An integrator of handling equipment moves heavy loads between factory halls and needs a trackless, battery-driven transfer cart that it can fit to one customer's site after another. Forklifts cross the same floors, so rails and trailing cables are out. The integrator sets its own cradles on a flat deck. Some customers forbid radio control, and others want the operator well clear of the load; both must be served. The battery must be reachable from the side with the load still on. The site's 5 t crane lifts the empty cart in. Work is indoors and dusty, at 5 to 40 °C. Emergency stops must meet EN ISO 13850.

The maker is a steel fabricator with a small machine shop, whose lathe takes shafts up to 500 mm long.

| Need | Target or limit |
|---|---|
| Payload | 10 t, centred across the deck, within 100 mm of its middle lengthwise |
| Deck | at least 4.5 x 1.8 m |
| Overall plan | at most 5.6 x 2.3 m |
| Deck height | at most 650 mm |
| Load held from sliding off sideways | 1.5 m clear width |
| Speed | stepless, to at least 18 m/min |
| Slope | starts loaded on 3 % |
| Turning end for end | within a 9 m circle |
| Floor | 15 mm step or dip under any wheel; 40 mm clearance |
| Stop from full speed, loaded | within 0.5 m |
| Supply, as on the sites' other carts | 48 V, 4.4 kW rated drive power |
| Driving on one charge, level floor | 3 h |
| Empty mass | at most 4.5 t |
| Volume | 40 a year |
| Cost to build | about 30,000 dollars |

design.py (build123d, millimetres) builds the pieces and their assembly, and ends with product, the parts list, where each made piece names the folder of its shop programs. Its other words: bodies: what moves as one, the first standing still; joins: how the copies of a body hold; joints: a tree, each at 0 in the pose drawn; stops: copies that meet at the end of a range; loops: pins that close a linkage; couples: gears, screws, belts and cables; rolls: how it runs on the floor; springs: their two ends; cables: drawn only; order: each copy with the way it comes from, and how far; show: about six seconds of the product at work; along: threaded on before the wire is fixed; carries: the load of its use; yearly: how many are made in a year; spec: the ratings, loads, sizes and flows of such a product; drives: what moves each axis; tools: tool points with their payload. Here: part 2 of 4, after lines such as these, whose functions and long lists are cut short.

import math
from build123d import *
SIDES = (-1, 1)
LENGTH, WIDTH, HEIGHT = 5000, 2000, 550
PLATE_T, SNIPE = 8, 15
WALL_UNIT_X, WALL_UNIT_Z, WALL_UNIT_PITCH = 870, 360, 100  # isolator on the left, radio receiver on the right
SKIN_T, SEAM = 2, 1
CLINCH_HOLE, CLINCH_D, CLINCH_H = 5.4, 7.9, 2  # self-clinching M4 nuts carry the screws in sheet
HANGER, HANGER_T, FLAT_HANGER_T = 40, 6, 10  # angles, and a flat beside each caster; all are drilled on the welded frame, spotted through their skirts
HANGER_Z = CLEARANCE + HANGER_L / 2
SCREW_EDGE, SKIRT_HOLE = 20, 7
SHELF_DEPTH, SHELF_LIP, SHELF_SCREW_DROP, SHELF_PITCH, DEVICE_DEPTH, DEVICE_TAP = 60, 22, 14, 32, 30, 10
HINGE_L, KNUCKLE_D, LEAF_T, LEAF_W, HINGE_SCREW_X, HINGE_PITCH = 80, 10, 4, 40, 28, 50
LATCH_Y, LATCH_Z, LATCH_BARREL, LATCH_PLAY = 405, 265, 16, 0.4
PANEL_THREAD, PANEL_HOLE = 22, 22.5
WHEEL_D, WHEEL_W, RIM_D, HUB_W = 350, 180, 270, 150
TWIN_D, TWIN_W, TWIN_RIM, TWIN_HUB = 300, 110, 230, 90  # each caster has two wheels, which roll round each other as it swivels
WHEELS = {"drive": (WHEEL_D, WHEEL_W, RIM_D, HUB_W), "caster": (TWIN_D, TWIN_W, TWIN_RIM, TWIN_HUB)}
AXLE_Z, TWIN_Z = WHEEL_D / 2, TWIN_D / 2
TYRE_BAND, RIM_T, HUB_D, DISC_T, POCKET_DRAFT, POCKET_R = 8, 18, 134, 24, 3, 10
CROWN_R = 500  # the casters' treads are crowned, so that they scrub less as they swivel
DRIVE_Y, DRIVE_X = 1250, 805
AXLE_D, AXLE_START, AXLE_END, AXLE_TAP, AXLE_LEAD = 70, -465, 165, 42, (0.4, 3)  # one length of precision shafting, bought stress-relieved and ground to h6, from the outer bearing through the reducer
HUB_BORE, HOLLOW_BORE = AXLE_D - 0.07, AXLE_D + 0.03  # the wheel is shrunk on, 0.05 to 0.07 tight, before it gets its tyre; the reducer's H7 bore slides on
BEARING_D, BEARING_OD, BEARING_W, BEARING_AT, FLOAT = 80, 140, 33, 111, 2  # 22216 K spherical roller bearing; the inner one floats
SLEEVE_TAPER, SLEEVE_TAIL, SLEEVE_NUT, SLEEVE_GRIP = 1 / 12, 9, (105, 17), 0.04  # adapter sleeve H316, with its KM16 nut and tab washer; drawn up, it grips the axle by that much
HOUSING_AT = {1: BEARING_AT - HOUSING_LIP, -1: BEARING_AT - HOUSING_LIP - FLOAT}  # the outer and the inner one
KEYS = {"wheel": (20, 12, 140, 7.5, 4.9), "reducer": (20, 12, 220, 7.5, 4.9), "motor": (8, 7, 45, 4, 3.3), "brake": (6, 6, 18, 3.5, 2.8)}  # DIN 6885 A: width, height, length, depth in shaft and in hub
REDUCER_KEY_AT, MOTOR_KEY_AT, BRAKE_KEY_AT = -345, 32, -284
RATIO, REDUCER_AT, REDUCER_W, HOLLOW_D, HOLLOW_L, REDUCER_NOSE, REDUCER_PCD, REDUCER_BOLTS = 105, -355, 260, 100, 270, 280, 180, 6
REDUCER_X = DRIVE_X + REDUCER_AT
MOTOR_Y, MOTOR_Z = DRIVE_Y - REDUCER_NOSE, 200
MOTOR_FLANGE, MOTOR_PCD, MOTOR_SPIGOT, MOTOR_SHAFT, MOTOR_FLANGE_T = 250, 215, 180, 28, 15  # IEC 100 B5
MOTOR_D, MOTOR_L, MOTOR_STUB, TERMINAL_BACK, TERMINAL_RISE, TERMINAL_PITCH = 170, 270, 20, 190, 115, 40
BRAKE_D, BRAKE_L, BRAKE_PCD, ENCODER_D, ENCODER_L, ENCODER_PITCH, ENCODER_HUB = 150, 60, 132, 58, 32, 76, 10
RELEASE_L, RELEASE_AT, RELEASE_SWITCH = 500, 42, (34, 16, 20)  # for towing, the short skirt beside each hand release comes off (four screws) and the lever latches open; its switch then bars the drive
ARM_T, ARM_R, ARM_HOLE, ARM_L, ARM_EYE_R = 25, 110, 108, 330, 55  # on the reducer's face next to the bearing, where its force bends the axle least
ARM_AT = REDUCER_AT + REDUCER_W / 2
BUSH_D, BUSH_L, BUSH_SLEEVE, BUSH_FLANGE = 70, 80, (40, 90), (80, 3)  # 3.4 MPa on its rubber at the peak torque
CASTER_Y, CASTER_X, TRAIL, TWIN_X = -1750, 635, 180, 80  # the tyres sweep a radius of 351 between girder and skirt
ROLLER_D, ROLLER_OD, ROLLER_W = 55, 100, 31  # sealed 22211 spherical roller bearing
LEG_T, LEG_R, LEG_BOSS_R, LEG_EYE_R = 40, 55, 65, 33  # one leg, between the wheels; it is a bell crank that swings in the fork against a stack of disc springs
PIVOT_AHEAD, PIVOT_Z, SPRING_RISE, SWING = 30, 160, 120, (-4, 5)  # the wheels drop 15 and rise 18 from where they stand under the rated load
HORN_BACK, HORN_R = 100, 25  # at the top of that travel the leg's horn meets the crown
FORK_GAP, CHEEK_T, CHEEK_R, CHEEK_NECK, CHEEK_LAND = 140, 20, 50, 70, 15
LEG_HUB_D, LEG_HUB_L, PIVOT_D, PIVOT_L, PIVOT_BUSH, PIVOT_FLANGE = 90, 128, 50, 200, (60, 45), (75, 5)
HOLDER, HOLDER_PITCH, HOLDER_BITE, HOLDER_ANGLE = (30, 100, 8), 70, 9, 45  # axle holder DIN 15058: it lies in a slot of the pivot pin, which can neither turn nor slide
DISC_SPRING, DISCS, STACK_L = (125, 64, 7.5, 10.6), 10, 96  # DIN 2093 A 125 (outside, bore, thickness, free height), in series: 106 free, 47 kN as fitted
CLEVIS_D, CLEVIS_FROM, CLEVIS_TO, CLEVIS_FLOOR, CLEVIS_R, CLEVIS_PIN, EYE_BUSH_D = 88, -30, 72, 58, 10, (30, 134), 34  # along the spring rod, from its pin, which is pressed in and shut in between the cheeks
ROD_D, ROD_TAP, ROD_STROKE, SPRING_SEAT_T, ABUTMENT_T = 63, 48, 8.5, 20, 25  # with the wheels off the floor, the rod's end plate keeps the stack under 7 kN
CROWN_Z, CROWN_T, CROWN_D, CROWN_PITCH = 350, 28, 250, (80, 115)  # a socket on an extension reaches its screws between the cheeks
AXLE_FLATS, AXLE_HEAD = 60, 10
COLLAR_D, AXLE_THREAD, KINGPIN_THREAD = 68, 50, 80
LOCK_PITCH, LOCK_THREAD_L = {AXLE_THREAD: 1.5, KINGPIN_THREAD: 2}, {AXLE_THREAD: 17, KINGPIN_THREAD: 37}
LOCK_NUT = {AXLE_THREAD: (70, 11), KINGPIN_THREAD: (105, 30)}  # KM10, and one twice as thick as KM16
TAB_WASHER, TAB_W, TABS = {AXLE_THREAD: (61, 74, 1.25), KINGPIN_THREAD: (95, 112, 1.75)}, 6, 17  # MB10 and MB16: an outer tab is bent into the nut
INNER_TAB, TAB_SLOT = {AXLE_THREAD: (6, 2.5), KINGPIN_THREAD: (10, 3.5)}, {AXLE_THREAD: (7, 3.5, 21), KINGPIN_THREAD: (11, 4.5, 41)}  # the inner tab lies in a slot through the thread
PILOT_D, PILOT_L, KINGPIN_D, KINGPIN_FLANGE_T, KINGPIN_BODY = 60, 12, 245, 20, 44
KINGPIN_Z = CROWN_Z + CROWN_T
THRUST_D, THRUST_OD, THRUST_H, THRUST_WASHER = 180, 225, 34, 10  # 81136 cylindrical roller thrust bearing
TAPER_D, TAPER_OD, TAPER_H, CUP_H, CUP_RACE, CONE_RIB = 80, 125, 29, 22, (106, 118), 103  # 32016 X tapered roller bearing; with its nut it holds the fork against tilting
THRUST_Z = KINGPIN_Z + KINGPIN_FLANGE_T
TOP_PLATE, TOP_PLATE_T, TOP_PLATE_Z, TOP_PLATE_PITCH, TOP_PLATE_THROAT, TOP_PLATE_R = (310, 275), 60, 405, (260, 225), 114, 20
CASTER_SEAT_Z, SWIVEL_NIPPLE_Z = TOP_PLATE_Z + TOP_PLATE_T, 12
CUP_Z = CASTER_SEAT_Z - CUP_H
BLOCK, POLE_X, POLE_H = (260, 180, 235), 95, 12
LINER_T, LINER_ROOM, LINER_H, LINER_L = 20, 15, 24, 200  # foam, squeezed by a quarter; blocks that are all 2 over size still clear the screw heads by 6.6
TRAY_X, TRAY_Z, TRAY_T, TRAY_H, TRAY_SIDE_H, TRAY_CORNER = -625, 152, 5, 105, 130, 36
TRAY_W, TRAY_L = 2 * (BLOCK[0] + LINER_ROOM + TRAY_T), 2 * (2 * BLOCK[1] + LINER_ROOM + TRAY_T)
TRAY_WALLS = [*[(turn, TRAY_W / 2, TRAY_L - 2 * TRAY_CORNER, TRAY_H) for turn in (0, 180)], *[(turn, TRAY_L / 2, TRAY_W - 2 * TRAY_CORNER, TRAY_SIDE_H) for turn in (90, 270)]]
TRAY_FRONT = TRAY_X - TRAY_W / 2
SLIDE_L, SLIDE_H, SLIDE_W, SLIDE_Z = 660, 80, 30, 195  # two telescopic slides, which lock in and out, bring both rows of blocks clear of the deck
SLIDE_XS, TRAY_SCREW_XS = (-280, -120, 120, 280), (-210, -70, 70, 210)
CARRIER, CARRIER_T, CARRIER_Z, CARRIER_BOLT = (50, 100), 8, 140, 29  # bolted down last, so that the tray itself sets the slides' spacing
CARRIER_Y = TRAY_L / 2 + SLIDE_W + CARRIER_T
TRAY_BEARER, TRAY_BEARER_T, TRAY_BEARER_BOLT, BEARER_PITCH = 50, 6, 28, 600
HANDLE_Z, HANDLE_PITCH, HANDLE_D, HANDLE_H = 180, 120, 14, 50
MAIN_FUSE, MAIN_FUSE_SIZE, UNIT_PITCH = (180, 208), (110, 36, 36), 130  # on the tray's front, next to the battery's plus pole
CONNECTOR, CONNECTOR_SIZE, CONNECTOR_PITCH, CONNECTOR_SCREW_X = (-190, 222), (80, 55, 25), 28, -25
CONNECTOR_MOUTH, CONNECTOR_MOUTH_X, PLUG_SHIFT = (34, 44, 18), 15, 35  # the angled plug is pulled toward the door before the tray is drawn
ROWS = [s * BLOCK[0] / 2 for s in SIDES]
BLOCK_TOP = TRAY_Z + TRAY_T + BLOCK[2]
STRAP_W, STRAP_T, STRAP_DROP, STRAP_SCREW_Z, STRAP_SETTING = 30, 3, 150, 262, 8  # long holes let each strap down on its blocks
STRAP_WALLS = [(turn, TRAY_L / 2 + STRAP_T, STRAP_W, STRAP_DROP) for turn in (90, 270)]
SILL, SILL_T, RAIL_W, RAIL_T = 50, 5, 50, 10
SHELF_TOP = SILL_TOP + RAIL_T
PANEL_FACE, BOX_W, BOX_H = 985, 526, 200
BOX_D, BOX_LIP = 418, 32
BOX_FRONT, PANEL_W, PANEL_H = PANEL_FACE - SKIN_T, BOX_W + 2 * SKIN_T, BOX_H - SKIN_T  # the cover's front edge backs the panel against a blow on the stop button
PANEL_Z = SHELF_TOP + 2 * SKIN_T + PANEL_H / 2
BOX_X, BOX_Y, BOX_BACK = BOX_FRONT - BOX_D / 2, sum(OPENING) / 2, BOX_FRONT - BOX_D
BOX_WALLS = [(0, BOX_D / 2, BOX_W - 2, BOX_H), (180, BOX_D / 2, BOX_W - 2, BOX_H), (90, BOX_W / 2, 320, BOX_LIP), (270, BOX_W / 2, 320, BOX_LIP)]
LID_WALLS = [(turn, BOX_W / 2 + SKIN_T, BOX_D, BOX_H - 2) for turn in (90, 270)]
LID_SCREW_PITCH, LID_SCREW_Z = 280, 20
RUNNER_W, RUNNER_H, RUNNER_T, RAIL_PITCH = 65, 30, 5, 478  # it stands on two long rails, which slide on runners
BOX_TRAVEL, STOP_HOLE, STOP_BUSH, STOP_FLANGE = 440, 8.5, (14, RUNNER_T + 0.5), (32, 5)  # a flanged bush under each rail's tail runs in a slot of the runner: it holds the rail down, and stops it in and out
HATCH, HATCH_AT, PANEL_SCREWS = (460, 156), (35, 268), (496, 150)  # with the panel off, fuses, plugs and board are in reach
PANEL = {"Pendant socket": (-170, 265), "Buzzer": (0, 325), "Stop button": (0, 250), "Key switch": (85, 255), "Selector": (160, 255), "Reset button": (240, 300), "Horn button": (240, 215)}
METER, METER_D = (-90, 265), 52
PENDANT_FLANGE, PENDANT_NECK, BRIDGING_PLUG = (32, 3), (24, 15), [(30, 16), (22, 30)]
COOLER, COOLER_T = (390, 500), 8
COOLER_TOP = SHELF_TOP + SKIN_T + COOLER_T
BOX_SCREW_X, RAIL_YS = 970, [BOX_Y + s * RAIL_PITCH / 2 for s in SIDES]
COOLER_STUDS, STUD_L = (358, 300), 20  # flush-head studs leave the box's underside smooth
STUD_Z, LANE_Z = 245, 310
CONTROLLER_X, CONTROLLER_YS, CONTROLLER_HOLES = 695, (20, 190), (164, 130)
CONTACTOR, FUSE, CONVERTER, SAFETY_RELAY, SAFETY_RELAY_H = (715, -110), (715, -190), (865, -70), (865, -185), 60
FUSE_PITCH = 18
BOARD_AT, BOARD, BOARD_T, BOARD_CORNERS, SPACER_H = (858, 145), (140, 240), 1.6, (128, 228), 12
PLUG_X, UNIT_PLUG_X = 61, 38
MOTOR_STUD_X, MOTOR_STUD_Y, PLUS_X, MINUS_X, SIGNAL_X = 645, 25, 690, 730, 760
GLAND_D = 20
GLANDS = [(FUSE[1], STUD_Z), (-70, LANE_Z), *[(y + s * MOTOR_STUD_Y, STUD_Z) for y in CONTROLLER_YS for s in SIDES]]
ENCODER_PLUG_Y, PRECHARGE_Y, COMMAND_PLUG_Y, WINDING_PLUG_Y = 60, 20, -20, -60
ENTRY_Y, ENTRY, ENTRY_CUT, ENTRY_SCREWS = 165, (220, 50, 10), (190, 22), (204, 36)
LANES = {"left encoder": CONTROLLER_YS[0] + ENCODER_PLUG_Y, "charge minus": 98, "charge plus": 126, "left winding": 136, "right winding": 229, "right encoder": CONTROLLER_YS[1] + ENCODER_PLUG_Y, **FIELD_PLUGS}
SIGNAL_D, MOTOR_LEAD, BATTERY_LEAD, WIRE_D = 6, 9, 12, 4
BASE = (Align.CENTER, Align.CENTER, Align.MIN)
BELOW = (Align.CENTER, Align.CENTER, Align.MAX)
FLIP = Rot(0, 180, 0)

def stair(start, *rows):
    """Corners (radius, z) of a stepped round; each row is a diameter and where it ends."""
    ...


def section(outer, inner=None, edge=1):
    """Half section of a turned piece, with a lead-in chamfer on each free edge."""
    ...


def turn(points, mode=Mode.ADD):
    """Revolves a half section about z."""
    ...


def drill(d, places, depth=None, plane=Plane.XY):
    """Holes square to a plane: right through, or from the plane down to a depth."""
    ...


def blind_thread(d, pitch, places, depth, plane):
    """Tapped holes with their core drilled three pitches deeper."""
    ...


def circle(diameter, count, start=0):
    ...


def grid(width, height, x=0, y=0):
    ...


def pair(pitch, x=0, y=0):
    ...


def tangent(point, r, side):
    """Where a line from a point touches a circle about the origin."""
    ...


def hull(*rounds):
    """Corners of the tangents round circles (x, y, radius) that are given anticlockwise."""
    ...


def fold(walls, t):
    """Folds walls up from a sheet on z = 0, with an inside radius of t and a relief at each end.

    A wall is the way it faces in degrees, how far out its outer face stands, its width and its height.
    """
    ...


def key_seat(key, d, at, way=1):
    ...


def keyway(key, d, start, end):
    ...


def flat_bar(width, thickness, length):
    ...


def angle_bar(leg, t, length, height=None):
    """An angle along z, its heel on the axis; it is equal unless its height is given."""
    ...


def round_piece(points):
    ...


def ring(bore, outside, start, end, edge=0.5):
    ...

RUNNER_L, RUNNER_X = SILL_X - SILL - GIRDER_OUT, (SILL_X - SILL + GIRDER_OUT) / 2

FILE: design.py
def make_torque_arm():
    flank = math.acos((ARM_R - ARM_EYE_R) / ARM_L)
    hub, eye = [[(x + r * math.cos(flank), s * r * math.sin(flank)) for s in SIDES] for x, r in ((0, ARM_R), (ARM_L, ARM_EYE_R))]
    with BuildPart() as arm:
        with BuildSketch():
            Circle(ARM_R)
            Polygon(hub[0], eye[0], eye[1], hub[1], align=None)
            with Locations((ARM_L, 0)):
                Circle(ARM_EYE_R)
        extrude(amount=ARM_T)
        drill(ARM_HOLE, [(0, 0)])
        drill(17.5, circle(REDUCER_PCD, REDUCER_BOLTS))
        bore(BUSH_D, 0, ARM_T, ARM_L)
    return arm.part


# ================================================================ caster
def locked_end(d, start):
    """Rows of a relief, and of the lock nut's thread that begins here, just inside the bearing."""
    return (d - 1.6 * LOCK_PITCH[d], start), (d, start + LOCK_THREAD_L[d])


KINGPIN_NUT, THRUST_SEAT = CUP_Z + TAPER_H - KINGPIN_Z, THRUST_D + 0.04  # m6
KINGPIN = section(stair(-PILOT_L, (PILOT_D - 0.05, 0), (KINGPIN_D, KINGPIN_FLANGE_T), (THRUST_SEAT, KINGPIN_BODY),
                        (TAPER_D + 10, KINGPIN_NUT - TAPER_H - 5), (TAPER_D - 0.02, KINGPIN_NUT - 5), *locked_end(KINGPIN_THREAD, KINGPIN_NUT - 1)))
CROWN_HOLES, PILOT_DEPTH = grid(*CROWN_PITCH), PILOT_L + 2
CASTER_NUT_AT = TWIN_X + TWIN_HUB / 2  # the nut clamps all four inner rings, the collars and the leg
CASTER_AXLE = section(stair(-CASTER_NUT_AT - AXLE_HEAD, (COLLAR_D, -CASTER_NUT_AT), (ROLLER_D - 0.02, CASTER_NUT_AT - 5), *locked_end(AXLE_THREAD, CASTER_NUT_AT - 1)))
COLLAR_L, DISTANCE_L = TWIN_X - (TWIN_HUB + LEG_T) / 2, TWIN_HUB - 2 * ROLLER_W
CASTER_COLLAR, DISTANCE_TUBE = [section(stair(0, (COLLAR_D, length)), stair(0, (ROLLER_D + 0.3, length)), 0.5) for length in (COLLAR_L, DISTANCE_L)]
# Leg and cheeks lie flat, x along the cart and y up, from the pivot.
LEG_AXLE, FORK_TOP = (-TRAIL - PIVOT_AHEAD, TWIN_Z - PIVOT_Z), CROWN_Z - PIVOT_Z
LEG_BORES = {"axle": (ROLLER_D + 0.05, *LEG_AXLE), "hub": (LEG_HUB_D + 0.1, 0, 0), "eye": (EYE_BUSH_D, 0, SPRING_RISE)}
HOLDER_AT = Rot(0, 0, HOLDER_ANGLE) * Pos((PIVOT_D + HOLDER[0]) / 2 - HOLDER_BITE, 0)
HOLDER_HOLES = [tuple((HOLDER_AT * Pos(0, s * HOLDER_PITCH / 2)).position)[:2] for s in SIDES]
FORK_FACE, STACK_AT = FORK_GAP / 2 + CHEEK_T, CLEVIS_TO + SPRING_SEAT_T
ABUTMENT_AT = STACK_AT + STACK_L
ROD_END, CLEVIS_GAP, CLEVIS_BORE = ABUTMENT_AT + ABUTMENT_T + ROD_STROKE, LEG_T + 2, CLEVIS_PIN[0] - 0.03
SPRING_ROD = section(stair(CLEVIS_FROM, (CLEVIS_D, CLEVIS_TO), (ROD_D, ROD_END)))
EYE_PIN = section(stair(0, CLEVIS_PIN))
LEG_HUB = section(stair(0, (LEG_HUB_D, LEG_HUB_L)), stair(0, (PIVOT_BUSH[0], LEG_HUB_L)))
PIVOT_PIN = section(stair(-FORK_FACE - 1, (PIVOT_D - 0.04, PIVOT_L - FORK_FACE - 1)))  # f7
PIVOT_SLOT = (PIVOT_D / 2 - HOLDER_BITE - 0.3, FORK_FACE - 0.25, HOLDER[2] + 0.5)  # its floor, where it begins, and its width
THRUST_DEPTH, SWIVEL_GREASE_WAY = THRUST_Z + THRUST_H - TOP_PLATE_Z, (TOP_PLATE[1] - THRUST_OD) / 2 + 2
SWIVEL_NIPPLE = Pos(0, -TOP_PLATE[1] / 2, SWIVEL_NIPPLE_Z) * Rot(90, 0, 0)


def bore(d, start, end, x=0, y=0):
    """A bored hole with a lead-in at its top."""
    with Locations((x, y, start)):
        Cylinder(d / 2, end - start, align=BASE, mode=Mode.SUBTRACT)
    with Locations((x, y, end)):
        Cone(d / 2, d / 2 + 1, 1, align=BELOW, mode=Mode.SUBTRACT)


def tab_slot(points, d):
    """The slot for a tab washer, in from the threaded end on the +x side."""
    width, depth, length = TAB_SLOT[d]
    with BuildSketch(Plane((d / 2 - depth, 0, max(z for _, z in points)), x_dir=(0, 0, 1), z_dir=(1, 0, 0))) as slot:
        SlotOverall(2 * length, width)
    extrude(slot.sketch, amount=2 * depth, mode=Mode.SUBTRACT)


def make_fork_leg():
    horn = Vector(-HORN_BACK, FORK_TOP - HORN_R).rotate(Axis.Z, SWING[1])
    rounds = [(*LEG_AXLE, LEG_R), (0, 0, LEG_BOSS_R), (0, SPRING_RISE, LEG_EYE_R), (horn.X, horn.Y, HORN_R)]
    with BuildPart() as leg:
        with BuildSketch():
            Polygon(*hull(*rounds), align=None)
            for x, y, r in rounds:
                with Locations((x, y)):
                    Circle(r)
        extrude(amount=LEG_T)
        for d, x, y in LEG_BORES.values():
            bore(d, 0, LEG_T, x, y)
    return leg.part


def make_leg_hub():
    return round_piece(LEG_HUB)


def make_fork_cheek():
    front = ABUTMENT_AT + ABUTMENT_T + CHEEK_LAND
    chin = (front, SPRING_RISE - FORK_GAP / 2)
    with BuildPart() as cheek:
        with BuildSketch():
            Circle(CHEEK_R)
            Polygon(tangent(chin, CHEEK_R, -1), chin, (front, FORK_TOP), (-HORN_BACK, FORK_TOP), (-CHEEK_R, CHEEK_NECK), (-CHEEK_R, 0), align=None)
        extrude(amount=CHEEK_T)
        bore(PIVOT_D, 0, CHEEK_T)
        drill(12, HOLDER_HOLES)  # tapped M12
    return cheek.part


def make_spring_abutment():
    with BuildPart() as plate:
        Box(FORK_GAP, FORK_GAP, ABUTMENT_T, align=BASE)
        drill(ROD_D + 3, [(0, 0)])
    return plate.part


def make_spring_seat():
    return ring(ROD_D + 1, DISC_SPRING[0] + 3, 0, SPRING_SEAT_T, 0)


def make_spring_rod():
    """Its pin lies along x."""
    with BuildPart() as rod:
        turn(SPRING_ROD)
        with BuildSketch(Plane.XZ):
            RectangleRounded(CLEVIS_GAP, 2 * CLEVIS_FLOOR, CLEVIS_R)
        extrude(amount=CLEVIS_D, both=True, mode=Mode.SUBTRACT)
        drill(CLEVIS_BORE, [(0, 0)], plane=Plane.YZ)
        blind_thread(20, 2.5, [(0, 0)], ROD_TAP, Plane.XY.offset(ROD_END))
    return rod.part


def make_clevis_pin():
    return round_piece(EYE_PIN)


def make_pivot_pin():
    floor, start, width = PIVOT_SLOT
    with BuildPart() as pin:
        turn(PIVOT_PIN)
        with Locations((floor, 0, start)):
            Box(PIVOT_D, PIVOT_D, width, align=(Align.MIN, Align.CENTER, Align.MIN), mode=Mode.SUBTRACT)
    return pin.part


def make_fork_crown():
    with BuildPart() as crown:
        Cylinder(CROWN_D / 2, CROWN_T, align=BASE)
        bore(PILOT_D, CROWN_T - PILOT_DEPTH, CROWN_T)
        drill(17.5, CROWN_HOLES)
    return crown.part


def make_kingpin():
    with BuildPart() as kingpin:
        turn(KINGPIN)
        drill(16, CROWN_HOLES)  # tapped M16
        tab_slot(KINGPIN, KINGPIN_THREAD)
    return kingpin.part


def make_caster_plate():
    with BuildPart() as plate:
        with BuildSketch():
            RectangleRounded(*TOP_PLATE, TOP_PLATE_R)
        extrude(amount=TOP_PLATE_T)
        room = THRUST_OD / 2 + 0.5
        turn([(0, 0), (room + 1, 0), (room, 1), (room, THRUST_DEPTH), (0, THRUST_DEPTH)], Mode.SUBTRACT)
        drill(TOP_PLATE_THROAT, [(0, 0)], TOP_PLATE_T, Plane.XY.offset(TOP_PLATE_T))
        bore(TAPER_OD - 0.02, TOP_PLATE_T - CUP_H, TOP_PLATE_T)
        drill(22, grid(*TOP_PLATE_PITCH))
        drill(6, [(0, 0)], 10, Plane(SWIVEL_NIPPLE))  # tapped M6 for the grease nipple
        drill(5, [(0, 0)], SWIVEL_GREASE_WAY, Plane(SWIVEL_NIPPLE))
    return plate.part


def make_caster_axle():
    with BuildPart() as pin:
        turn(CASTER_AXLE)
        with Locations(*[(0, s * (AXLE_FLATS + COLLAR_D) / 2, -CASTER_NUT_AT) for s in SIDES]):  # flats for a spanner
            Box(COLLAR_D, COLLAR_D, AXLE_HEAD, align=BELOW, mode=Mode.SUBTRACT)
        tab_slot(CASTER_AXLE, AXLE_THREAD)
    return pin.part


def make_caster_collar():
    return round_piece(CASTER_COLLAR)


def make_distance_tube():
    return round_piece(DISTANCE_TUBE)


# ================================================================ battery tray and control box
def on_tray(places):
    """Places (y, z) on the tray's front, from the middle of its floor."""
    return [(y, z - TRAY_Z) for y, z in places]


HANDLE_SCREWS, FUSE_SCREWS = pair(HANDLE_PITCH, 0, HANDLE_Z), pair(UNIT_PITCH, *MAIN_FUSE)
CONNECTOR_HOLES = [(CONNECTOR_SCREW_X, s * CONNECTOR_PITCH / 2) for s in SIDES]
CONNECTOR_SCREWS = [(CONNECTOR[0] - x, CONNECTOR[1] + z) for x, z in CONNECTOR_HOLES]
STRAP_SCREWS = [(x, STRAP_SCREW_Z - TRAY_Z) for x in ROWS]
CARRIER_HOLES, CARRIER_TAPS = [(SLIDE_Z - CARRIER_Z, x) for x in SLIDE_XS], [(CARRIER_BOLT, s * BEARER_PITCH / 2) for s in SIDES]


def make_battery_tray():
    front = Plane.YZ.offset(TRAY_T - TRAY_W / 2)
    with BuildPart() as tray:
        Box(TRAY_W - 4 * TRAY_T, TRAY_L - 4 * TRAY_T, TRAY_T, align=BASE)
        fold(TRAY_WALLS, TRAY_T)
        drill(9, on_tray(HANDLE_SCREWS), TRAY_T, front)
        drill(5, on_tray(FUSE_SCREWS + CONNECTOR_SCREWS), TRAY_T, front)  # tapped M5
        for s in SIDES:
            side = Plane.XZ.offset(s * TRAY_L / 2)
            drill(9, [(x, SLIDE_Z - TRAY_Z) for x in TRAY_SCREW_XS], plane=side)
            drill(6, STRAP_SCREWS, plane=side)  # tapped M6
    return tray.part


def make_slide_carrier():
    with BuildPart() as bar:
        angle_bar(CARRIER[0], CARRIER_T, SLIDE_L, CARRIER[1])
        drill(9, CARRIER_HOLES, plane=Plane.YZ)
        drill(8, CARRIER_TAPS, plane=Plane.XZ)  # tapped M8
    return bar.part


def make_tray_liner():
    return flat_bar(LINER_L, LINER_T, LINER_H)


def make_battery_strap():
    with BuildPart() as strap:
        Box(STRAP_W, TRAY_L, STRAP_T, align=BASE)
        fold(STRAP_WALLS, STRAP_T)
        with BuildSketch(Plane.XZ):
            with Locations((0, BLOCK_TOP + STRAP_T - STRAP_SCREW_Z)):
                SlotCenterToCenter(STRAP_SETTING, SKIRT_HOLE, 90)
        extrude(amount=TRAY_L, both=True, mode=Mode.SUBTRACT)
    return strap.part


def in_box(places):
    """Places on the cart's plan, from the middle of the box."""
    return [(x - BOX_X, y - BOX_Y) for x, y in places]


def on_wall(places):
    """Places (y, z) on the front or the back of the box, from the middle of its floor."""
    return [(y - BOX_Y, z - SHELF_TOP) for y, z in places]


BOX_SCREWS, STUDS, RAIL_SCREWS = [(BOX_SCREW_X, y) for y in RAIL_YS], grid(*COOLER_STUDS, BOX_X, BOX_Y), grid(COOLER_STUDS[0], RAIL_PITCH, BOX_X, BOX_Y)
BOX_STOP_X = RUNNER_X - BOX_TRAVEL / 2
RAIL_L = BOX_FRONT - BOX_STOP_X + RAIL_W / 2
RAIL_X = BOX_FRONT - RAIL_L / 2
RAIL_TAPS = {8: [(0, x - RAIL_X) for x in (BOX_STOP_X, BOX_SCREW_X)], 6: [(0, x - RAIL_X) for x, _ in pair(COOLER_STUDS[0], BOX_X)]}
BOX_STOP_L = STOP_FLANGE[1] + STOP_BUSH[1]
BOX_STOP = section(stair(0, STOP_FLANGE, (STOP_BUSH[0], BOX_STOP_L)), stair(0, (STOP_HOLE, BOX_STOP_L)), 0)
ENTRY_HOLES, PANEL_HOLES = grid(*ENTRY_SCREWS, ENTRY_Y, LANE_Z), grid(*PANEL_SCREWS, BOX_Y, PANEL_Z)
UNIT_SCREWS = [p for y in CONTROLLER_YS for p in grid(*CONTROLLER_HOLES, CONTROLLER_X, y)] + [p for at in (CONTACTOR, FUSE, CONVERTER, SAFETY_RELAY) for p in pair(UNIT_PITCH, *at)]
BOARD_HOLES = grid(*BOARD_CORNERS) + pair(2 * UNIT_PLUG_X)
BOARD_POSTS = [(BOARD_AT[0] + x, BOARD_AT[1] + y) for x, y in BOARD_HOLES]


def make_control_box():
    front, back = Plane.YZ.offset(BOX_D / 2), Plane.YZ.offset(SKIN_T - BOX_D / 2)
    with BuildPart() as box:
        Box(BOX_D, BOX_W - 2, SKIN_T, align=BASE)
        fold(BOX_WALLS, SKIN_T)
        fillet(box.edges().filter_by(Axis.X).group_by(Axis.Z)[-1], 4)
        drill(8, in_box(RAIL_SCREWS))
        drill(5, in_box(STUDS))
        drill(CLINCH_HOLE, on_wall(PANEL_HOLES), SKIN_T, front)
        drill(GLAND_D + 0.5, on_wall(GLANDS), SKIN_T, back)
        drill(CLINCH_HOLE, on_wall(ENTRY_HOLES), SKIN_T, back)
        for face, at, size in ((front, HATCH_AT, HATCH), (back, (ENTRY_Y, LANE_Z), ENTRY_CUT)):
            with BuildSketch(face):
                with Locations(*on_wall([at])):
                    RectangleRounded(*size, 4)
            extrude(amount=-SKIN_T, mode=Mode.SUBTRACT)
        for s in SIDES:
            drill(CLINCH_HOLE, pair(LID_SCREW_PITCH, 0, LID_SCREW_Z), plane=Plane.XZ.offset(s * BOX_W / 2))
    return box.part


def make_control_panel():
    """x is the cart's y, and y its z."""
    with BuildPart() as plate:
        with BuildSketch():
            with Locations((BOX_Y, PANEL_Z)):
                RectangleRounded(PANEL_W, PANEL_H, 4)
        extrude(amount=SKIN_T)
        drill(PANEL_HOLE, PANEL.values())
        drill(METER_D + 0.5, [METER])
        drill(5, PANEL_HOLES)
    return plate.part


def make_box_cover():
    with BuildPart() as lid:
        Box(BOX_D, BOX_W, SKIN_T, align=BASE)
        fold(LID_WALLS, SKIN_T)
        for s in SIDES:
            drill(5.5, pair(LID_SCREW_PITCH, 0, BOX_H + SKIN_T - LID_SCREW_Z), plane=Plane.XZ.offset(s * BOX_W / 2))
    return lid.part


def make_cooling_plate():
    with BuildPart() as plate:
        with BuildSketch():
            RectangleRounded(*COOLER, 5)
        extrude(amount=COOLER_T)
        drill(6, in_box(STUDS))
        drill(6.6, in_box(RAIL_SCREWS))
        for d, places in ((5, UNIT_SCREWS), (3, BOARD_POSTS)):  # all tapped
            drill(d, in_box(places))
    return plate.part


def make_box_rail():
    with BuildPart() as bar:
        Box(RAIL_W, RAIL_L, RAIL_T, align=BASE)
        for d, places in RAIL_TAPS.items():  # all tapped
            drill(d, places)
    return bar.part


def make_box_stop():
    return round_piece(BOX_STOP)


def make_relay_board():
    with BuildPart() as board:
        Box(*BOARD, BOARD_T, align=BASE)
        drill(3.2, BOARD_HOLES)
    return board.part


# ================================================================ bought: fasteners
HEXAGONS = {8: (13, 5.3), 12: (18, 7.5), 16: (24, 10), 20: (30, 12.5), 24: (36, 15)}
CAP_HEADS = {5: (8.5, 4), 6: (10, 5), 8: (13, 6)}
PAN_HEADS = {3: (5.6, 2.4), 4: (8, 3.1), 5: (9.5, 3.7), 6: (12, 4.6)}


def hexagon(across, start, height, mode=Mode.ADD):
    with BuildSketch(Plane.XY.offset(start)) as flats:
        RegularPolygon(across / 2, 6, major_radius=False)
    extrude(flats.sketch, amount=height, mode=mode)


def make_hex_bolt(d, length):
    across, height = HEXAGONS[d]
    with BuildPart() as bolt:
        Cylinder(d / 2, length, align=BELOW)
        hexagon(across, 0, height)
    return bolt.part


def make_cap_screw(d, length):
    head, socket = CAP_HEADS[d]
    with BuildPart() as screw:
        turn(section(stair(-length, (d, 0), (head, d)), edge=0))
        hexagon(socket, d / 2, d / 2, Mode.SUBTRACT)
    return screw.part


def make_button_screw(length):
    """M8."""
    with BuildPart() as screw:
        turn([(0, -length), (4, -length), (4, 0), (7, 0), (7, 0.7), (6.3, 1.8), (3.2, 4.4), (0, 4.4)])
        hexagon(5, 1.8, 2.6, Mode.SUBTRACT)
    return screw.part


def make_pan_screw(d, length):
    head, height = PAN_HEADS[d]
    with BuildPart() as screw:
        turn([(0, -length), (d / 2, -length), (d / 2, 0), (head / 2, 0), (head / 2, 0.45 * height), (0.3 * head, height), (0, height)])
        with Locations((0, 0, height)):
            for angle in (0, 90):
                Box(0.8 * d, 0.2 * d, height / 2, rotation=(0, 0, angle), align=BELOW, mode=Mode.SUBTRACT)
    return screw.part


def make_lock_nut(d, outside, width):
    with BuildPart() as nut:
        turn(section(stair(0, (outside, width)), stair(0, (d, width))))
        with PolarLocations(outside / 2, 4):
            Box(6, 7, width, align=BASE, mode=Mode.SUBTRACT)
    return nut.part

def make_tab_washer(d):
    """As fitted, with one tab bent up into a slot of its nut."""
    (body, outside, t), (width, reach) = TAB_WASHER[d], INNER_TAB[d]
    tab, bend = (Align.MIN, Align.CENTER), LOCK_NUT[d][0] / 2 - 3
    with BuildPart() as washer:
        with BuildSketch():
            Circle(body / 2)
            with PolarLocations(0, TABS - 1, 360 / TABS, 360 - 360 / TABS):
                Rectangle(outside / 2, TAB_W, align=tab)
            Rectangle(bend, TAB_W, align=tab)
            Circle(d / 2 + 0.1, mode=Mode.SUBTRACT)
            with Locations((d / 2 - reach, 0)):
                Rectangle(2 * reach, width, align=tab)
        extrude(amount=t)
        with Locations((bend, 0)):
            Box(t, TAB_W, outside / 2 - bend, align=(*tab, Align.MIN))
    return washer.part


def make_axle_holder():
    with BuildPart() as holder:
        Box(*HOLDER, align=BASE)
        drill(13, [(0, s * HOLDER_PITCH / 2) for s in SIDES])
    return holder.part


def make_thin_nut(d, across):
    with BuildPart() as nut:
        hexagon(across, 0, 5)
        drill(d, [(0, 0)])
    return nut.part


def make_nylon_nut():
    """M5."""
    with BuildPart() as nut:
        hexagon(8, 0, 4.7)
        Cylinder(3.75, 6.2, align=BASE)
        drill(5, [(0, 0)])
    return nut.part


def make_clinch_nut():
    """Its shank lies in the sheet, under z = 0."""
    return round_piece(section(stair(-0.9, (CLINCH_HOLE, 0), (CLINCH_D, CLINCH_H)), stair(-0.9, (4, CLINCH_H)), 0))


def make_clinch_stud():
    return round_piece(section(stair(0, (5, STUD_L)), edge=0))


def make_set_screw():
    return round_piece([(0, -4), (1.55, -4), (2, -3.5), (2, 0), (0, 0)])


def make_key(key):
    width, height, length = KEYS[key][:3]
    with BuildPart() as bar:
        with BuildSketch():
            SlotOverall(length, width)
        extrude(amount=height)
    return bar.part


def make_grease_nipple():
    with BuildPart() as nipple:
        turn(section(stair(-5.5, (6, 0), (4.5, 6), (6.5, 10))))
        hexagon(7, 0, 3)
    return nipple.part


def make_board_spacer():
    with BuildPart() as spacer:
        Cylinder(1.5, 6, align=BELOW)
        hexagon(5.5, 0, SPACER_H)
        drill(3, [(0, 0)], 7, Plane.XY.offset(SPACER_H))
    return spacer.part


# ================================================================ bought: bearings, seals and tyres
def make_inner_ring(d, outside, width, taper=0):
    """Inner ring of a roller bearing, with its two rows of rollers; a tapered bore is widest at z = 0."""
    race, track = d + 0.3 * (outside - d), d + 0.72 * (outside - d)
    return round_piece(section(stair(0, (race, 2), (track, width / 2 - 1), (race, width / 2 + 1), (track, width - 2), (race, width)), [((d + taper * width) / 2, 0), (d / 2, width)]))


def make_adapter_sleeve():
    """As its nut has drawn it shut on the axle; its slit is left out"""
    bore, tail, end = AXLE_D - SLEEVE_GRIP, BEARING_D + SLEEVE_TAPER * (BEARING_W + SLEEVE_TAIL), BEARING_W + SLEEVE_NUT[1]
    return round_piece([(bore / 2, -SLEEVE_TAIL), (tail / 2, -SLEEVE_TAIL), (BEARING_D / 2, BEARING_W), (BEARING_D / 2, end), (bore / 2, end)])


def make_outer_ring(d, outside, width):
    """Outer ring, with the guide ring that runs between the rows."""
    race, track = d + 0.3 * (outside - d) + 0.1, d + 0.72 * (outside - d) + 0.1
    return round_piece(section(stair(0, (outside, width)), stair(0, (track, width / 2 - 0.95), (race + 2, width / 2 + 0.95), (track, width))))


def make_thrust_rollers():
    with BuildPart() as rollers:
        top = THRUST_H - THRUST_WASHER - 0.05
        turn(section(stair(0, (THRUST_OD - 2, THRUST_WASHER), (THRUST_OD - 6, top)), stair(0, (THRUST_D, THRUST_WASHER), (THRUST_D + 8, top))))
    return rollers.part


def make_taper_cone():
    (small, large), rib = [d / 2 - 0.05 for d in CUP_RACE], CONE_RIB / 2
    return round_piece([(TAPER_D / 2 + 1, 0), (small, 0), (large, CUP_H), (large, CUP_H + 2), (rib, CUP_H + 2), (rib, TAPER_H), (TAPER_D / 2, TAPER_H), (TAPER_D / 2, 1)])


def make_taper_cup():
    return round_piece([(CUP_RACE[0] / 2, 0), (TAPER_OD / 2 - 1, 0), (TAPER_OD / 2, 1), (TAPER_OD / 2, CUP_H), (CUP_RACE[1] / 2, CUP_H)])


def make_pivot_bush():
    (seat, length), (flange, thick) = PIVOT_BUSH, PIVOT_FLANGE
    return round_piece(section(stair(-length, (seat + 0.04, 0), (flange, thick)), stair(-length, (PIVOT_D + 0.04, thick)), 0.5))


def make_caster_spring():
    """The discs lie turn about, so that both ends bear with a rim."""
    rim, hole, t, pitch = DISC_SPRING[0] / 2, DISC_SPRING[1] / 2, DISC_SPRING[2], STACK_L / DISCS
    disc = [(hole, pitch - t), (rim - 1, 0), (rim, 0), (rim, t), (hole + 1, pitch), (hole, pitch)]
    with BuildPart() as stack:
        for k in range(DISCS):
            turn([(r, k * pitch + (pitch - z if k % 2 else z)) for r, z in disc])
    return stack.part


def make_lip_seal(d, outside, width):
    shaft, seat = d / 2, outside / 2
    return round_piece([(shaft + 2, 0), (seat, 0), (seat, width), (seat - 2.5, width), (seat - 2.5, 2.5), (shaft + 3, 2.5), (shaft + 3, 8), (shaft + 1, 8), (shaft - 0.4, 6.5)])


def make_v_ring():
    """Drawn 1 into its seat, over which it is stretched, and 1 into the plate, which bends its lip."""
    r, gap = THRUST_OD / 2 - 2, TOP_PLATE_Z - THRUST_Z + 1
    return round_piece([(r, 0), (r + 9, 0), (r + 9, 3), (r + 5, 3), (r + 11, gap - 1), (r + 11, gap), (r + 9, gap), (r, 4)])


def make_tyre():
    band, r, half = RIM_D / 2 + TYRE_BAND, WHEEL_D / 2, WHEEL_W / 2
    with BuildPart() as tyre:
        with BuildSketch(Plane.XZ) as tread:
            Polygon((band, -half), (r, 4 - half), (r, half - 4), (band, half), align=None)
            fillet(tread.vertices().group_by(Axis.X)[-1], 6)
        revolve(axis=Axis.Z)
    return tyre.part


def make_crowned_tyre():
    band, half = TWIN_RIM / 2 + TYRE_BAND, TWIN_W / 2
    shoulder = TWIN_D / 2 - CROWN_R + math.sqrt(CROWN_R ** 2 - (half - 4) ** 2)
    with BuildPart() as tyre:
        with BuildSketch(Plane.XZ) as tread:
            with BuildLine():
                Polyline((shoulder, half - 4), (band, half), (band, -half), (shoulder, 4 - half))
                ThreePointArc((shoulder, 4 - half), (TWIN_D / 2, 0), (shoulder, half - 4))
            make_face()
            fillet(tread.vertices().group_by(Axis.X)[-1], 6)
        revolve(axis=Axis.Z)
    return tyre.part


def make_tyre_band(kind):
    _, width, rim_d, _ = WHEELS[kind]
    return ring(rim_d, rim_d + 2 * TYRE_BAND, -width / 2, width / 2)


def make_grommet(hole):
    return round_piece(section(stair(-2.5, (hole + 8, 0), (hole, PLATE_T), (hole + 8, PLATE_T + 2.5)), stair(-2.5, (hole - 8, PLATE_T + 2.5))))


def make_torque_bush():
    """From its middle; its flange lies on the arm's chamfered face."""
    (sleeve, length), (flange, thick), seat = BUSH_SLEEVE, BUSH_FLANGE, BUSH_D + 0.08
    return round_piece(section(stair(-length / 2, (sleeve, -BUSH_L / 2), (seat, ARM_T / 2), (flange, ARM_T / 2 + thick), (seat, BUSH_L / 2), (sleeve, length / 2)), stair(-length / 2, (25, length / 2))))


# ================================================================ bought: gearmotor
GEAR_R, GEAR_W, INPUT_D, GEAR_CASE, GEAR_CASE_AT, CASE_WALL, CASE_CHEEK, CASE_TAP = 105, 70, 45, (350, 290), (-25, 25), 10, 28, 25
MOTOR_RISE = MOTOR_Z - AXLE_Z
INPUT_FACE = Plane((0, -REDUCER_NOSE, MOTOR_RISE), x_dir=(-1, 0, 0), z_dir=(0, 1, 0))


def make_reducer_case():
    """x along the hollow shaft; the motor's flange looks toward -y."""
    with BuildPart() as case:
        with BuildSketch(Plane.YZ):
            with Locations(GEAR_CASE_AT):
                RectangleRounded(*GEAR_CASE, 40)
        extrude(amount=REDUCER_W / 2, both=True)
        with Locations(INPUT_FACE):
            Cylinder(MOTOR_FLANGE / 2, MOTOR_FLANGE_T + 3, align=BASE)
            Cylinder(MOTOR_SPIGOT / 2 - 5, 100, align=BASE)
            Cylinder(MOTOR_SPIGOT / 2 + 0.02, 5, align=BASE, mode=Mode.SUBTRACT)
            Cylinder(INPUT_D / 2 + 0.05, 120, align=BASE, mode=Mode.SUBTRACT)
        with BuildSketch(Plane.YZ):
            with Locations(GEAR_CASE_AT):
                RectangleRounded(*[size - 2 * CASE_WALL for size in GEAR_CASE], 30)
        extrude(amount=REDUCER_W / 2 - CASE_CHEEK, both=True, mode=Mode.SUBTRACT)
        drill(12, circle(MOTOR_PCD, 4, 45), MOTOR_FLANGE_T + 3, INPUT_FACE.offset(MOTOR_FLANGE_T + 3))
        for s in SIDES:
            face = Plane((s * REDUCER_W / 2, 0, 0), x_dir=(0, 1, 0), z_dir=(s, 0, 0))
            drill(HOLLOW_D + 0.1, [(0, 0)], CASE_CHEEK + 2, face)
            drill(16, circle(REDUCER_PCD, REDUCER_BOLTS), CASE_TAP, face)
    return case.part


def make_reducer_output():
    """The axle's end is drawn against the shoulder in its bore."""
    with BuildPart() as output:
        turn(section(stair(-HOLLOW_L / 2, (HOLLOW_D, -GEAR_W / 2), (2 * GEAR_R, GEAR_W / 2), (HOLLOW_D, HOLLOW_L / 2)), stair(-HOLLOW_L / 2, (AXLE_D - 12, AXLE_START - REDUCER_AT), (HOLLOW_BORE, HOLLOW_L / 2))))
        keyway("reducer", AXLE_D, AXLE_START - REDUCER_AT, HOLLOW_L / 2)
    return output.part


def make_reducer_input():
    end, inside = REDUCER_NOSE - GEAR_R - 0.2, REDUCER_NOSE + GEAR_CASE_AT[0] - GEAR_CASE[0] / 2 + CASE_WALL
    with BuildPart() as pinion:
        turn(section(stair(6, (INPUT_D, inside + 0.1), (INPUT_D + 10, inside + 9), (INPUT_D, end)), stair(6, (MOTOR_SHAFT + 0.02, 65), (0, end))))
        keyway("motor", MOTOR_SHAFT, 6, 65)
    return pinion.part


def make_motor_stator():
    """The shaft points along +z from the flange's face; y is up."""
    with BuildPart() as motor:
        turn(section(stair(-MOTOR_L, (MOTOR_D, -MOTOR_FLANGE_T), (MOTOR_FLANGE, 0), (MOTOR_SPIGOT, 4)), stair(-MOTOR_L, (30.1, 20 - MOTOR_L), (111, -25), (30.1, 4))))
        with Locations((0, 0, -MOTOR_L + 20)):
            with Locations(*[Rot(0, 0, way + step) * Pos(MOTOR_D / 2, 0) for way in (0, 180, 270) for step in (-24, -12, 0, 12, 24)]):
                Box(20, 4, MOTOR_L - 70, align=BASE)
        with Locations((0, TERMINAL_RISE - 8, -TERMINAL_BACK)):
            Box(90, 60, 100, align=BASE)
        drill(14.5, circle(MOTOR_PCD, 4, 45))
        drill(6, circle(BRAKE_PCD, 6, 30), 14, Plane.XY.offset(14 - MOTOR_L))
    return motor.part


ENCODER_AT = -MOTOR_L - BRAKE_L
HUB_SCREW = Plane((0, -10, ENCODER_L + ENCODER_HUB / 2), z_dir=(0, -1, 0))


def make_motor_rotor():
    with BuildPart() as rotor:
        turn(section(stair(ENCODER_AT - ENCODER_L - ENCODER_HUB, (12, ENCODER_AT + 2), (MOTOR_STUB, -MOTOR_L), (30, 21 - MOTOR_L), (80, 65 - MOTOR_L), (110, -45), (40, -25.2), (30, 0), (MOTOR_SHAFT, 60)), edge=0.5))
        key_seat("motor", MOTOR_SHAFT, MOTOR_KEY_AT)
        key_seat("brake", MOTOR_STUB, BRAKE_KEY_AT, -1)
    return rotor.part


def make_brake_magnet():
    """Friction plate, pressure plate and coil housing, from the motor's end along +z, with the hand release and its switch."""
    with BuildPart() as brake:
        turn(section(stair(0, (BRAKE_D, 6), (BRAKE_D - 8, 16), (BRAKE_D, 25), (BRAKE_D - 8, 26), (BRAKE_D, BRAKE_L)), stair(0, (50, 6), (118, 16), (44, BRAKE_L))))
        with Locations(Pos(BRAKE_D / 2 - 4, 0, RELEASE_AT) * Rot(0, 90, 0)):
            Box(20, 36, 30, align=BASE)
            Cylinder(6, RELEASE_L - BRAKE_D / 2, align=BASE)
        with Locations(Pos(RELEASE_L, 0, RELEASE_AT) * Rot(0, 90, 0)):
            Cylinder(12, 90, align=BELOW)
        with Locations((BRAKE_D / 2 - 10, 18, RELEASE_AT)):
            Box(*RELEASE_SWITCH, align=(Align.MIN, Align.MIN, Align.CENTER))
        drill(6.6, circle(BRAKE_PCD, 3, 30), BRAKE_L, Plane.XY.offset(BRAKE_L))
        drill(4, pair(ENCODER_PITCH), 8, Plane.XY.offset(BRAKE_L))
    return brake.part


def make_brake_disc():
    with BuildPart() as disc:
        turn(section(stair(2, (40, 6.1), (114, 15.9), (40, 26)), stair(2, (MOTOR_STUB - 0.02, 26)), 0.5))
        keyway("brake", MOTOR_STUB, 2, 26)
    return disc.part


def make_encoder_case():
    with BuildPart() as encoder:
        Box(ENCODER_PITCH + 12, 16, 2, align=BASE)
        Cylinder(ENCODER_D / 2, ENCODER_L, align=BASE)
        turn(section(stair(0, (20.1, 8), (46, ENCODER_L - 5), (20.1, ENCODER_L)), edge=0), Mode.SUBTRACT)
        drill(4.5, pair(ENCODER_PITCH))
    return encoder.part


def make_encoder_disc():
    with BuildPart() as disc:
        turn(section(stair(1, (20, 14), (44, 16), (20, ENCODER_L + ENCODER_HUB)), stair(1, (12.02, ENCODER_L + ENCODER_HUB)), 0.3))
        drill(4, [(0, 0)], 6, HUB_SCREW)
    return disc.part


# ================================================================ bought: electrical units
def make_battery_block():
    with BuildPart() as block:
        with BuildSketch():
            RectangleRounded(*BLOCK[:2], 8)
        extrude(amount=BLOCK[2])
        with Locations(*[(x, 0, BLOCK[2]) for x, _ in pair(2 * POLE_X)]):
            Cylinder(10, POLE_H, align=BASE)
    return block.part


def flanged_unit(size, foot, holes, studs=()):
    """A case on a 5 mm foot, with its terminal studs on top."""
    with BuildPart() as unit:
        Box(*foot, 5, align=BASE)
        with BuildSketch():
            RectangleRounded(*size[:2], 6)
        extrude(amount=size[2])
        drill(5.5, holes)
        if studs:
            with Locations(*[(x, y, size[2]) for x, y in studs]):
                Cylinder(7, STUD_Z - COOLER_TOP - size[2] + 3, align=BASE)
    return unit.part


def make_motor_controller():
    studs = [*[(MOTOR_STUD_X, s * MOTOR_STUD_Y) for s in SIDES], (PLUS_X, 0), (MINUS_X, 0), *[(SIGNAL_X, y) for y in (ENCODER_PLUG_Y, PRECHARGE_Y, COMMAND_PLUG_Y, WINDING_PLUG_Y)]]
    return flanged_unit((148, 150, 60), (180, 150), grid(*CONTROLLER_HOLES), [(x - CONTROLLER_X, y) for x, y in studs])


SWITCH_STUDS = 2 * (CONTACTOR[0] - PLUS_X)


def make_contactor():
    return flanged_unit((110, 62, 62), (UNIT_PITCH + 16, 50), pair(UNIT_PITCH), pair(SWITCH_STUDS))


def make_fuse_holder():
    return flanged_unit(MAIN_FUSE_SIZE, (UNIT_PITCH + 16, MAIN_FUSE_SIZE[1]), pair(UNIT_PITCH))


def make_safety_relay():
    return flanged_unit((110, 45, SAFETY_RELAY_H), (UNIT_PITCH + 16, 45), pair(UNIT_PITCH))


def make_battery_socket():
    """Its leads come in at -x, and its mouth looks along +z."""
    with BuildPart() as socket:
        Box(*CONNECTOR_SIZE, align=BASE)
        with Locations((CONNECTOR_MOUTH_X, 0, CONNECTOR_SIZE[2])):
            Box(*CONNECTOR_MOUTH, align=BELOW, mode=Mode.SUBTRACT)
        drill(5.5, CONNECTOR_HOLES)
    return socket.part


def make_battery_plug():
    """About the socket's origin; its leads leave at +x."""
    with BuildPart() as plug:
        with Locations((PLUG_SHIFT, 0, CONNECTOR_SIZE[2])):
            Box(*CONNECTOR_SIZE, align=BASE)
        with Locations((CONNECTOR_MOUTH_X, 0, CONNECTOR_SIZE[2])):
            Box(*[size - 0.1 for size in CONNECTOR_MOUTH], align=BELOW)
    return plug.part


def make_fuse_block():
    studs = [(-SWITCH_STUDS / 2, 0), *[(SWITCH_STUDS / 2, s * FUSE_PITCH / 2) for s in SIDES]]
    return flanged_unit((110, 36, 58), (UNIT_PITCH + 16, 36), pair(UNIT_PITCH), studs)


def make_converter():
    return flanged_unit((110, 150, 38), (UNIT_PITCH + 12, 120), pair(UNIT_PITCH))


def make_receiver():
    return flanged_unit((80, 130, 45), (WALL_UNIT_PITCH + 16, 60), pair(WALL_UNIT_PITCH))


def make_isolator():
    with BuildPart() as isolator:
        add(flanged_unit((76, 76, 45), (WALL_UNIT_PITCH + 16, 20), pair(WALL_UNIT_PITCH)))
        Cylinder(24, 52, align=BASE)
        Box(12, 60, 70, align=BASE)
    return isolator.part


def shelf_holes():
    drill(4, pair(SHELF_PITCH), DEVICE_TAP, Plane.XY.offset(DEVICE_TAP))


def make_beacon():
    with BuildPart() as beacon:
        turn(section(stair(0, (50, 12), (46, 50)), edge=0))
        fillet(beacon.edges().sort_by(Axis.Z)[-1], 9)
        for z in range(18, 40, 7):  # the ribs of its lens
            turn([(21.5, z), (24, z - 2.5), (24, z + 2.5)], Mode.SUBTRACT)
        shelf_holes()
    return beacon.part


def make_obstacle_sensor():
    with BuildPart() as sensor:
        Box(44, 40, 30, align=BASE)
        fillet(sensor.edges().filter_by(Axis.Y), 3)
        with Locations(Plane.XZ.offset(20)):
            with Locations(*pair(20, 0, 17)):
                Cylinder(7.5, 3, align=BASE)
        shelf_holes()
    return sensor.part


def make_charging_socket():
    with BuildPart() as socket:
        Box(46, 52, 20, align=BASE)
        with Locations(*[(x, -26, 11) for x, _ in pair(17)]):
            Box(14, 24, 11, mode=Mode.SUBTRACT)
        shelf_holes()
    return socket.part


def panel_device(rows, d=PANEL_THREAD, grip=None):
    """A device for a round panel hole: its threaded body lies under z = 0, and rows give its head."""
    with BuildPart() as device:
        turn(section(stair(-45, (d - 2, -14), (d, 0), *rows), edge=0.8))
        if grip:
            with Locations((0, 0, rows[-1][1])):
                Box(*grip, align=BASE)
    return device.part


def make_stop_button():
    with BuildPart() as button:
        add(panel_device([(30, 8), (20, 16), (44, 28)]))
        turn([(0, 28), (21, 28), (14, 32), (0, 33)])
    return button.part


def make_bridging_plug():
    return round_piece(section(stair(0, *BRIDGING_PLUG), stair(0, (PENDANT_NECK[0], PENDANT_NECK[1] - PENDANT_FLANGE[1] + 1), (0, BRIDGING_PLUG[-1][1])), 0.8))


def make_gland():
    with BuildPart() as gland:
        turn(section(stair(-12, (GLAND_D, 0), (22, 9), (25, 24)), stair(-12, (BATTERY_LEAD + 0.5, 24))))
        hexagon(24, 0, 5)
        drill(BATTERY_LEAD + 0.5, [(0, 0)])
    return gland.part


def make_entry_plate():
    with BuildPart() as plate:
        with BuildSketch():
            RectangleRounded(*ENTRY[:2], 6)
        extrude(amount=ENTRY[2])
        drill(4.5, grid(*ENTRY_SCREWS))
        drill(SIGNAL_D + 0.4, [(y - ENTRY_Y, 0) for y in LANES.values()])
    return plate.part


# ================================================================ bought: slides, handle and door furniture
SLIDE_STEP, SLIDE_PLAY, SLIDE_WEB, SLIDE_TAP = SLIDE_L / 2, 0.1, 8, 10
OUTER_TRACK, INNER_TRACK = (70, SLIDE_WEB, 21), (48, 14, 27)


def slide_track(track, end, play, mode):
    """A T-section along x from a track's floor to this z, with the lug or the groove that ends its travel."""
    height, floor, _ = track
    lug = mode == Mode.ADD
    with Locations((0, 0, floor + play)):
        Box(SLIDE_L, height - 2 * play, 8 - 2 * play, align=BASE, mode=mode)
        Box(SLIDE_L, height - 10 - 2 * play, end - floor - play, align=BASE, mode=mode)
    with Locations((10 - SLIDE_L / 2, height / 3, floor + play)):
        Box(16 + SLIDE_STEP * (not lug), 8 - 2 * play, 3, align=(Align.MIN, Align.CENTER, Align.MAX), mode=mode)


def make_slide_base():
    """It draws out along +x; z runs from the carrier to the tray."""
    with BuildPart() as base:
        Box(SLIDE_L, SLIDE_H, OUTER_TRACK[2], align=BASE)
        slide_track(OUTER_TRACK, OUTER_TRACK[2], 0, Mode.SUBTRACT)
        drill(8, [(x, 0) for x in SLIDE_XS])
    return base.part


def make_slide_middle():
    with BuildPart() as middle:
        slide_track(OUTER_TRACK, INNER_TRACK[2], SLIDE_PLAY, Mode.ADD)
        slide_track(INNER_TRACK, INNER_TRACK[2], 0, Mode.SUBTRACT)
    return middle.part


def make_slide_runner():
    with BuildPart() as runner:
        slide_track(INNER_TRACK, SLIDE_W, SLIDE_PLAY, Mode.ADD)
        with Locations((SLIDE_L / 2, 0, SLIDE_W)):  # the trigger that frees its locks
            Box(20, 16, 8, align=(Align.MIN, Align.CENTER, Align.MAX))
        drill(8, [(x, 0) for x in TRAY_SCREW_XS], SLIDE_TAP, Plane.XY.offset(SLIDE_W))
    return runner.part


def make_tray_handle():
    with BuildPart() as handle:
        with BuildLine(Plane.XZ) as bow:
            FilletPolyline((-HANDLE_PITCH / 2, 0), *pair(HANDLE_PITCH, 0, HANDLE_H), (HANDLE_PITCH / 2, 0), radius=HANDLE_D + 4)
        with BuildSketch():
            with Locations((-HANDLE_PITCH / 2, 0)):
                Circle(HANDLE_D / 2)
        sweep(path=bow.line)
        drill(8, pair(HANDLE_PITCH), 14, Plane.XY.offset(14))
    return handle.part


def hinge_leaf(side, knuckles):
    """One leaf of a butt hinge about z; it runs inward along +x and is tapped M4."""
    r = KNUCKLE_D / 2
    with BuildPart() as leaf:
        with Locations((r + 0.5, side * (r - LEAF_T / 2))):
            Box(LEAF_W - r, LEAF_T, HINGE_L, align=(Align.MIN, Align.CENTER, Align.CENTER))
        for z, length in knuckles:
            with Locations((0, 0, z)):
                Cylinder(r, length)
            with Locations((0, side * (r - LEAF_T / 2), z)):
                Box(r + 1, LEAF_T, length, align=(Align.MIN, Align.CENTER, Align.CENTER))
        Cylinder(2.5 if side < 0 else 2.55, HINGE_L, mode=Mode.ADD if side < 0 else Mode.SUBTRACT)
        drill(4, [(HINGE_SCREW_X, s * HINGE_PITCH / 2) for s in SIDES], plane=Plane.XZ)
    return leaf.part


def make_latch_body():
    return round_piece(section(stair(-LATCH_BARREL, (PANEL_THREAD, 0), (30, 4)), stair(-LATCH_BARREL, (10.1, 4)), 0.5))


def make_latch_knob():
    with BuildPart() as knob:
        turn(section(stair(-LATCH_BARREL - 0.2, (10, 4.1), (22, 9)), edge=0))
        with BuildSketch(Plane.XY.offset(9)):
            SlotOverall(54, 9)
        extrude(amount=13)
        Box(7, 7, LATCH_BARREL + 3.2, align=BELOW)
        drill(5, [(0, 0)], 8, Plane.XY.offset(8 - LATCH_BARREL - 3.2))
    return knob.part


def make_latch_cam():
    hub, tongue = -LATCH_BARREL - 0.2, -SKIN_T - HANGER_T - LATCH_PLAY
    with BuildPart() as cam:
        with BuildSketch(Plane.XZ):
            Polygon((-10, hub - 3), (23, hub - 3), (23, tongue - 3), (60, tongue - 3), (60, tongue), (20, tongue), (20, hub), (-10, hub), align=None)
        extrude(amount=9, both=True)
        Box(7.1, 7.1, 60, mode=Mode.SUBTRACT)
    return cam.part


def make_test_weight(body, ear, seam=None):
    with BuildPart() as weight:
        Box(*body, align=BASE)
        with Locations((0, 0, body[2])):
            Box(body[0] + 2 * ear[0], *ear[1:], align=BELOW)
        chamfer(weight.edges().filter_by(Axis.Z), 6)
        if seam:  # where the two blocks of an ear meet
            with Locations(*pair(body[0] + 2 * ear[0], 0, seam)):
                Box(6, 6, body[2], rotation=(0, 0, 45), align=BASE, mode=Mode.SUBTRACT)
    return weight.part


# ================================================================ places
def across(y, z=0):
    """A flat piece that stands across the cart: x across, y up, and its thickness toward -y."""
    return Pos(0, y, z) * Rot(90, 0, 0)


def along(x, y=0, z=0):
    """A flat piece that stands along the cart: x along it, y up, and its thickness toward +x."""
    return Plane((x, y, z), x_dir=(0, 1, 0), z_dir=(1, 0, 0)).location


def outrigger(side, y, t=PLATE_T):
    return Pos(0, y) * Rot(0, 0, 90 - 90 * side) * across(t / 2)


def facing(side, x, y, z):
    """z looks to the left or the right, and y is up."""
    return Plane((x, y, z), x_dir=(0, side, 0), z_dir=(side, 0, 0)).location


def wall(name, at=0):
    """On the outside of the skirt: x to the right as seen from outside, y inward, z up."""
    return {"rear": Pos(at, -LENGTH / 2), "front": Pos(-at, LENGTH / 2) * Rot(0, 0, 180), "right": Pos(WIDTH / 2, at) * Rot(0, 0, 90), "left": Pos(-WIDTH / 2, at) * Rot(0, 0, -90)}[name]


def hang(name, at, hand):
    """A hanger with its screws at this place; hand is the way its face runs from the heel."""
    return wall(name, at) * Pos(-hand * SCREW_EDGE, SKIN_T, HANGER_Z) * (FLIP if hand < 0 else Pos())


def outward(name, at, z, x=0, proud=0):
    """A screw that goes into a wall from outside."""
    return wall(name, at) * Pos(x, -proud, z) * Rot(90, 0, 0)


def axle(side, at=0):
    return facing(side, side * (DRIVE_X + at), DRIVE_Y, AXLE_Z)


def beside_wheel(side, way, at):
    """z looks away from a drive wheel; way is 1 on its outer side and -1 on its inner one."""
    return axle(side, way * at) * (FLIP if way < 0 else Pos())


def housing(side, way):
    return beside_wheel(side, way, HOUSING_AT[way])


def motor(side, at=0):
    return Pos(side * REDUCER_X, DRIVE_Y, AXLE_Z) * INPUT_FACE.location * Pos(0, 0, at)


def brake(side):
    """Its hand release points to the nearer skirt."""
    return motor(side, -MOTOR_L) * FLIP * Rot(0, 0, 90 - 90 * side)


def arm(side):
    """In the middle of a torque arm's thickness, x along it."""
    return along(side * (DRIVE_X + ARM_AT + ARM_T / 2), DRIVE_Y, AXLE_Z)


def arm_eye(side, at=0):
    """z looks outward from the middle of the torque bush."""
    return axle(side, ARM_AT + ARM_T / 2 + at) * Pos(side * ARM_L, 0)


def rail(side, x, y, z):
    """An angle that lies across the cart, its level leg toward the middle of its bay."""
    return Plane((x, y, z), x_dir=(0, -side, 0), z_dir=(-side, 0, 0)).location


def slide(side):
    return Plane((TRAY_X, side * (CARRIER_Y - CARRIER_T), SLIDE_Z), x_dir=(-1, 0, 0), z_dir=(0, -side, 0)).location


def tray_front(y, z):
    return facing(-1, TRAY_FRONT, y, z)


def swivel(side, z=0):
    return Pos(side * CASTER_X, CASTER_Y, z)


def pivot(side, at=0):
    """On a caster leg's pivot: x along the cart, y up, and z toward +x from the fork's middle."""
    return along(side * CASTER_X + at, CASTER_Y + PIVOT_AHEAD, PIVOT_Z)


def spring_rod(side, at=0):
    """z looks ahead from the pin in a caster leg's eye."""
    return Pos(side * CASTER_X, CASTER_Y + PIVOT_AHEAD + at, PIVOT_Z + SPRING_RISE) * Rot(-90, 0, 0)


def caster_axle(side, at=0):
    """z looks inward, from the axle's head to its nut."""
    return facing(-side, side * (CASTER_X - at), CASTER_Y - TRAIL, TWIN_Z)


def under(x, y, z):
    """A screw that goes up from below."""
    return Pos(x, y, z) * FLIP


def spread(place, points):
    return [place * Pos(*p) for p in points]


ENDS = ("rear", "front")
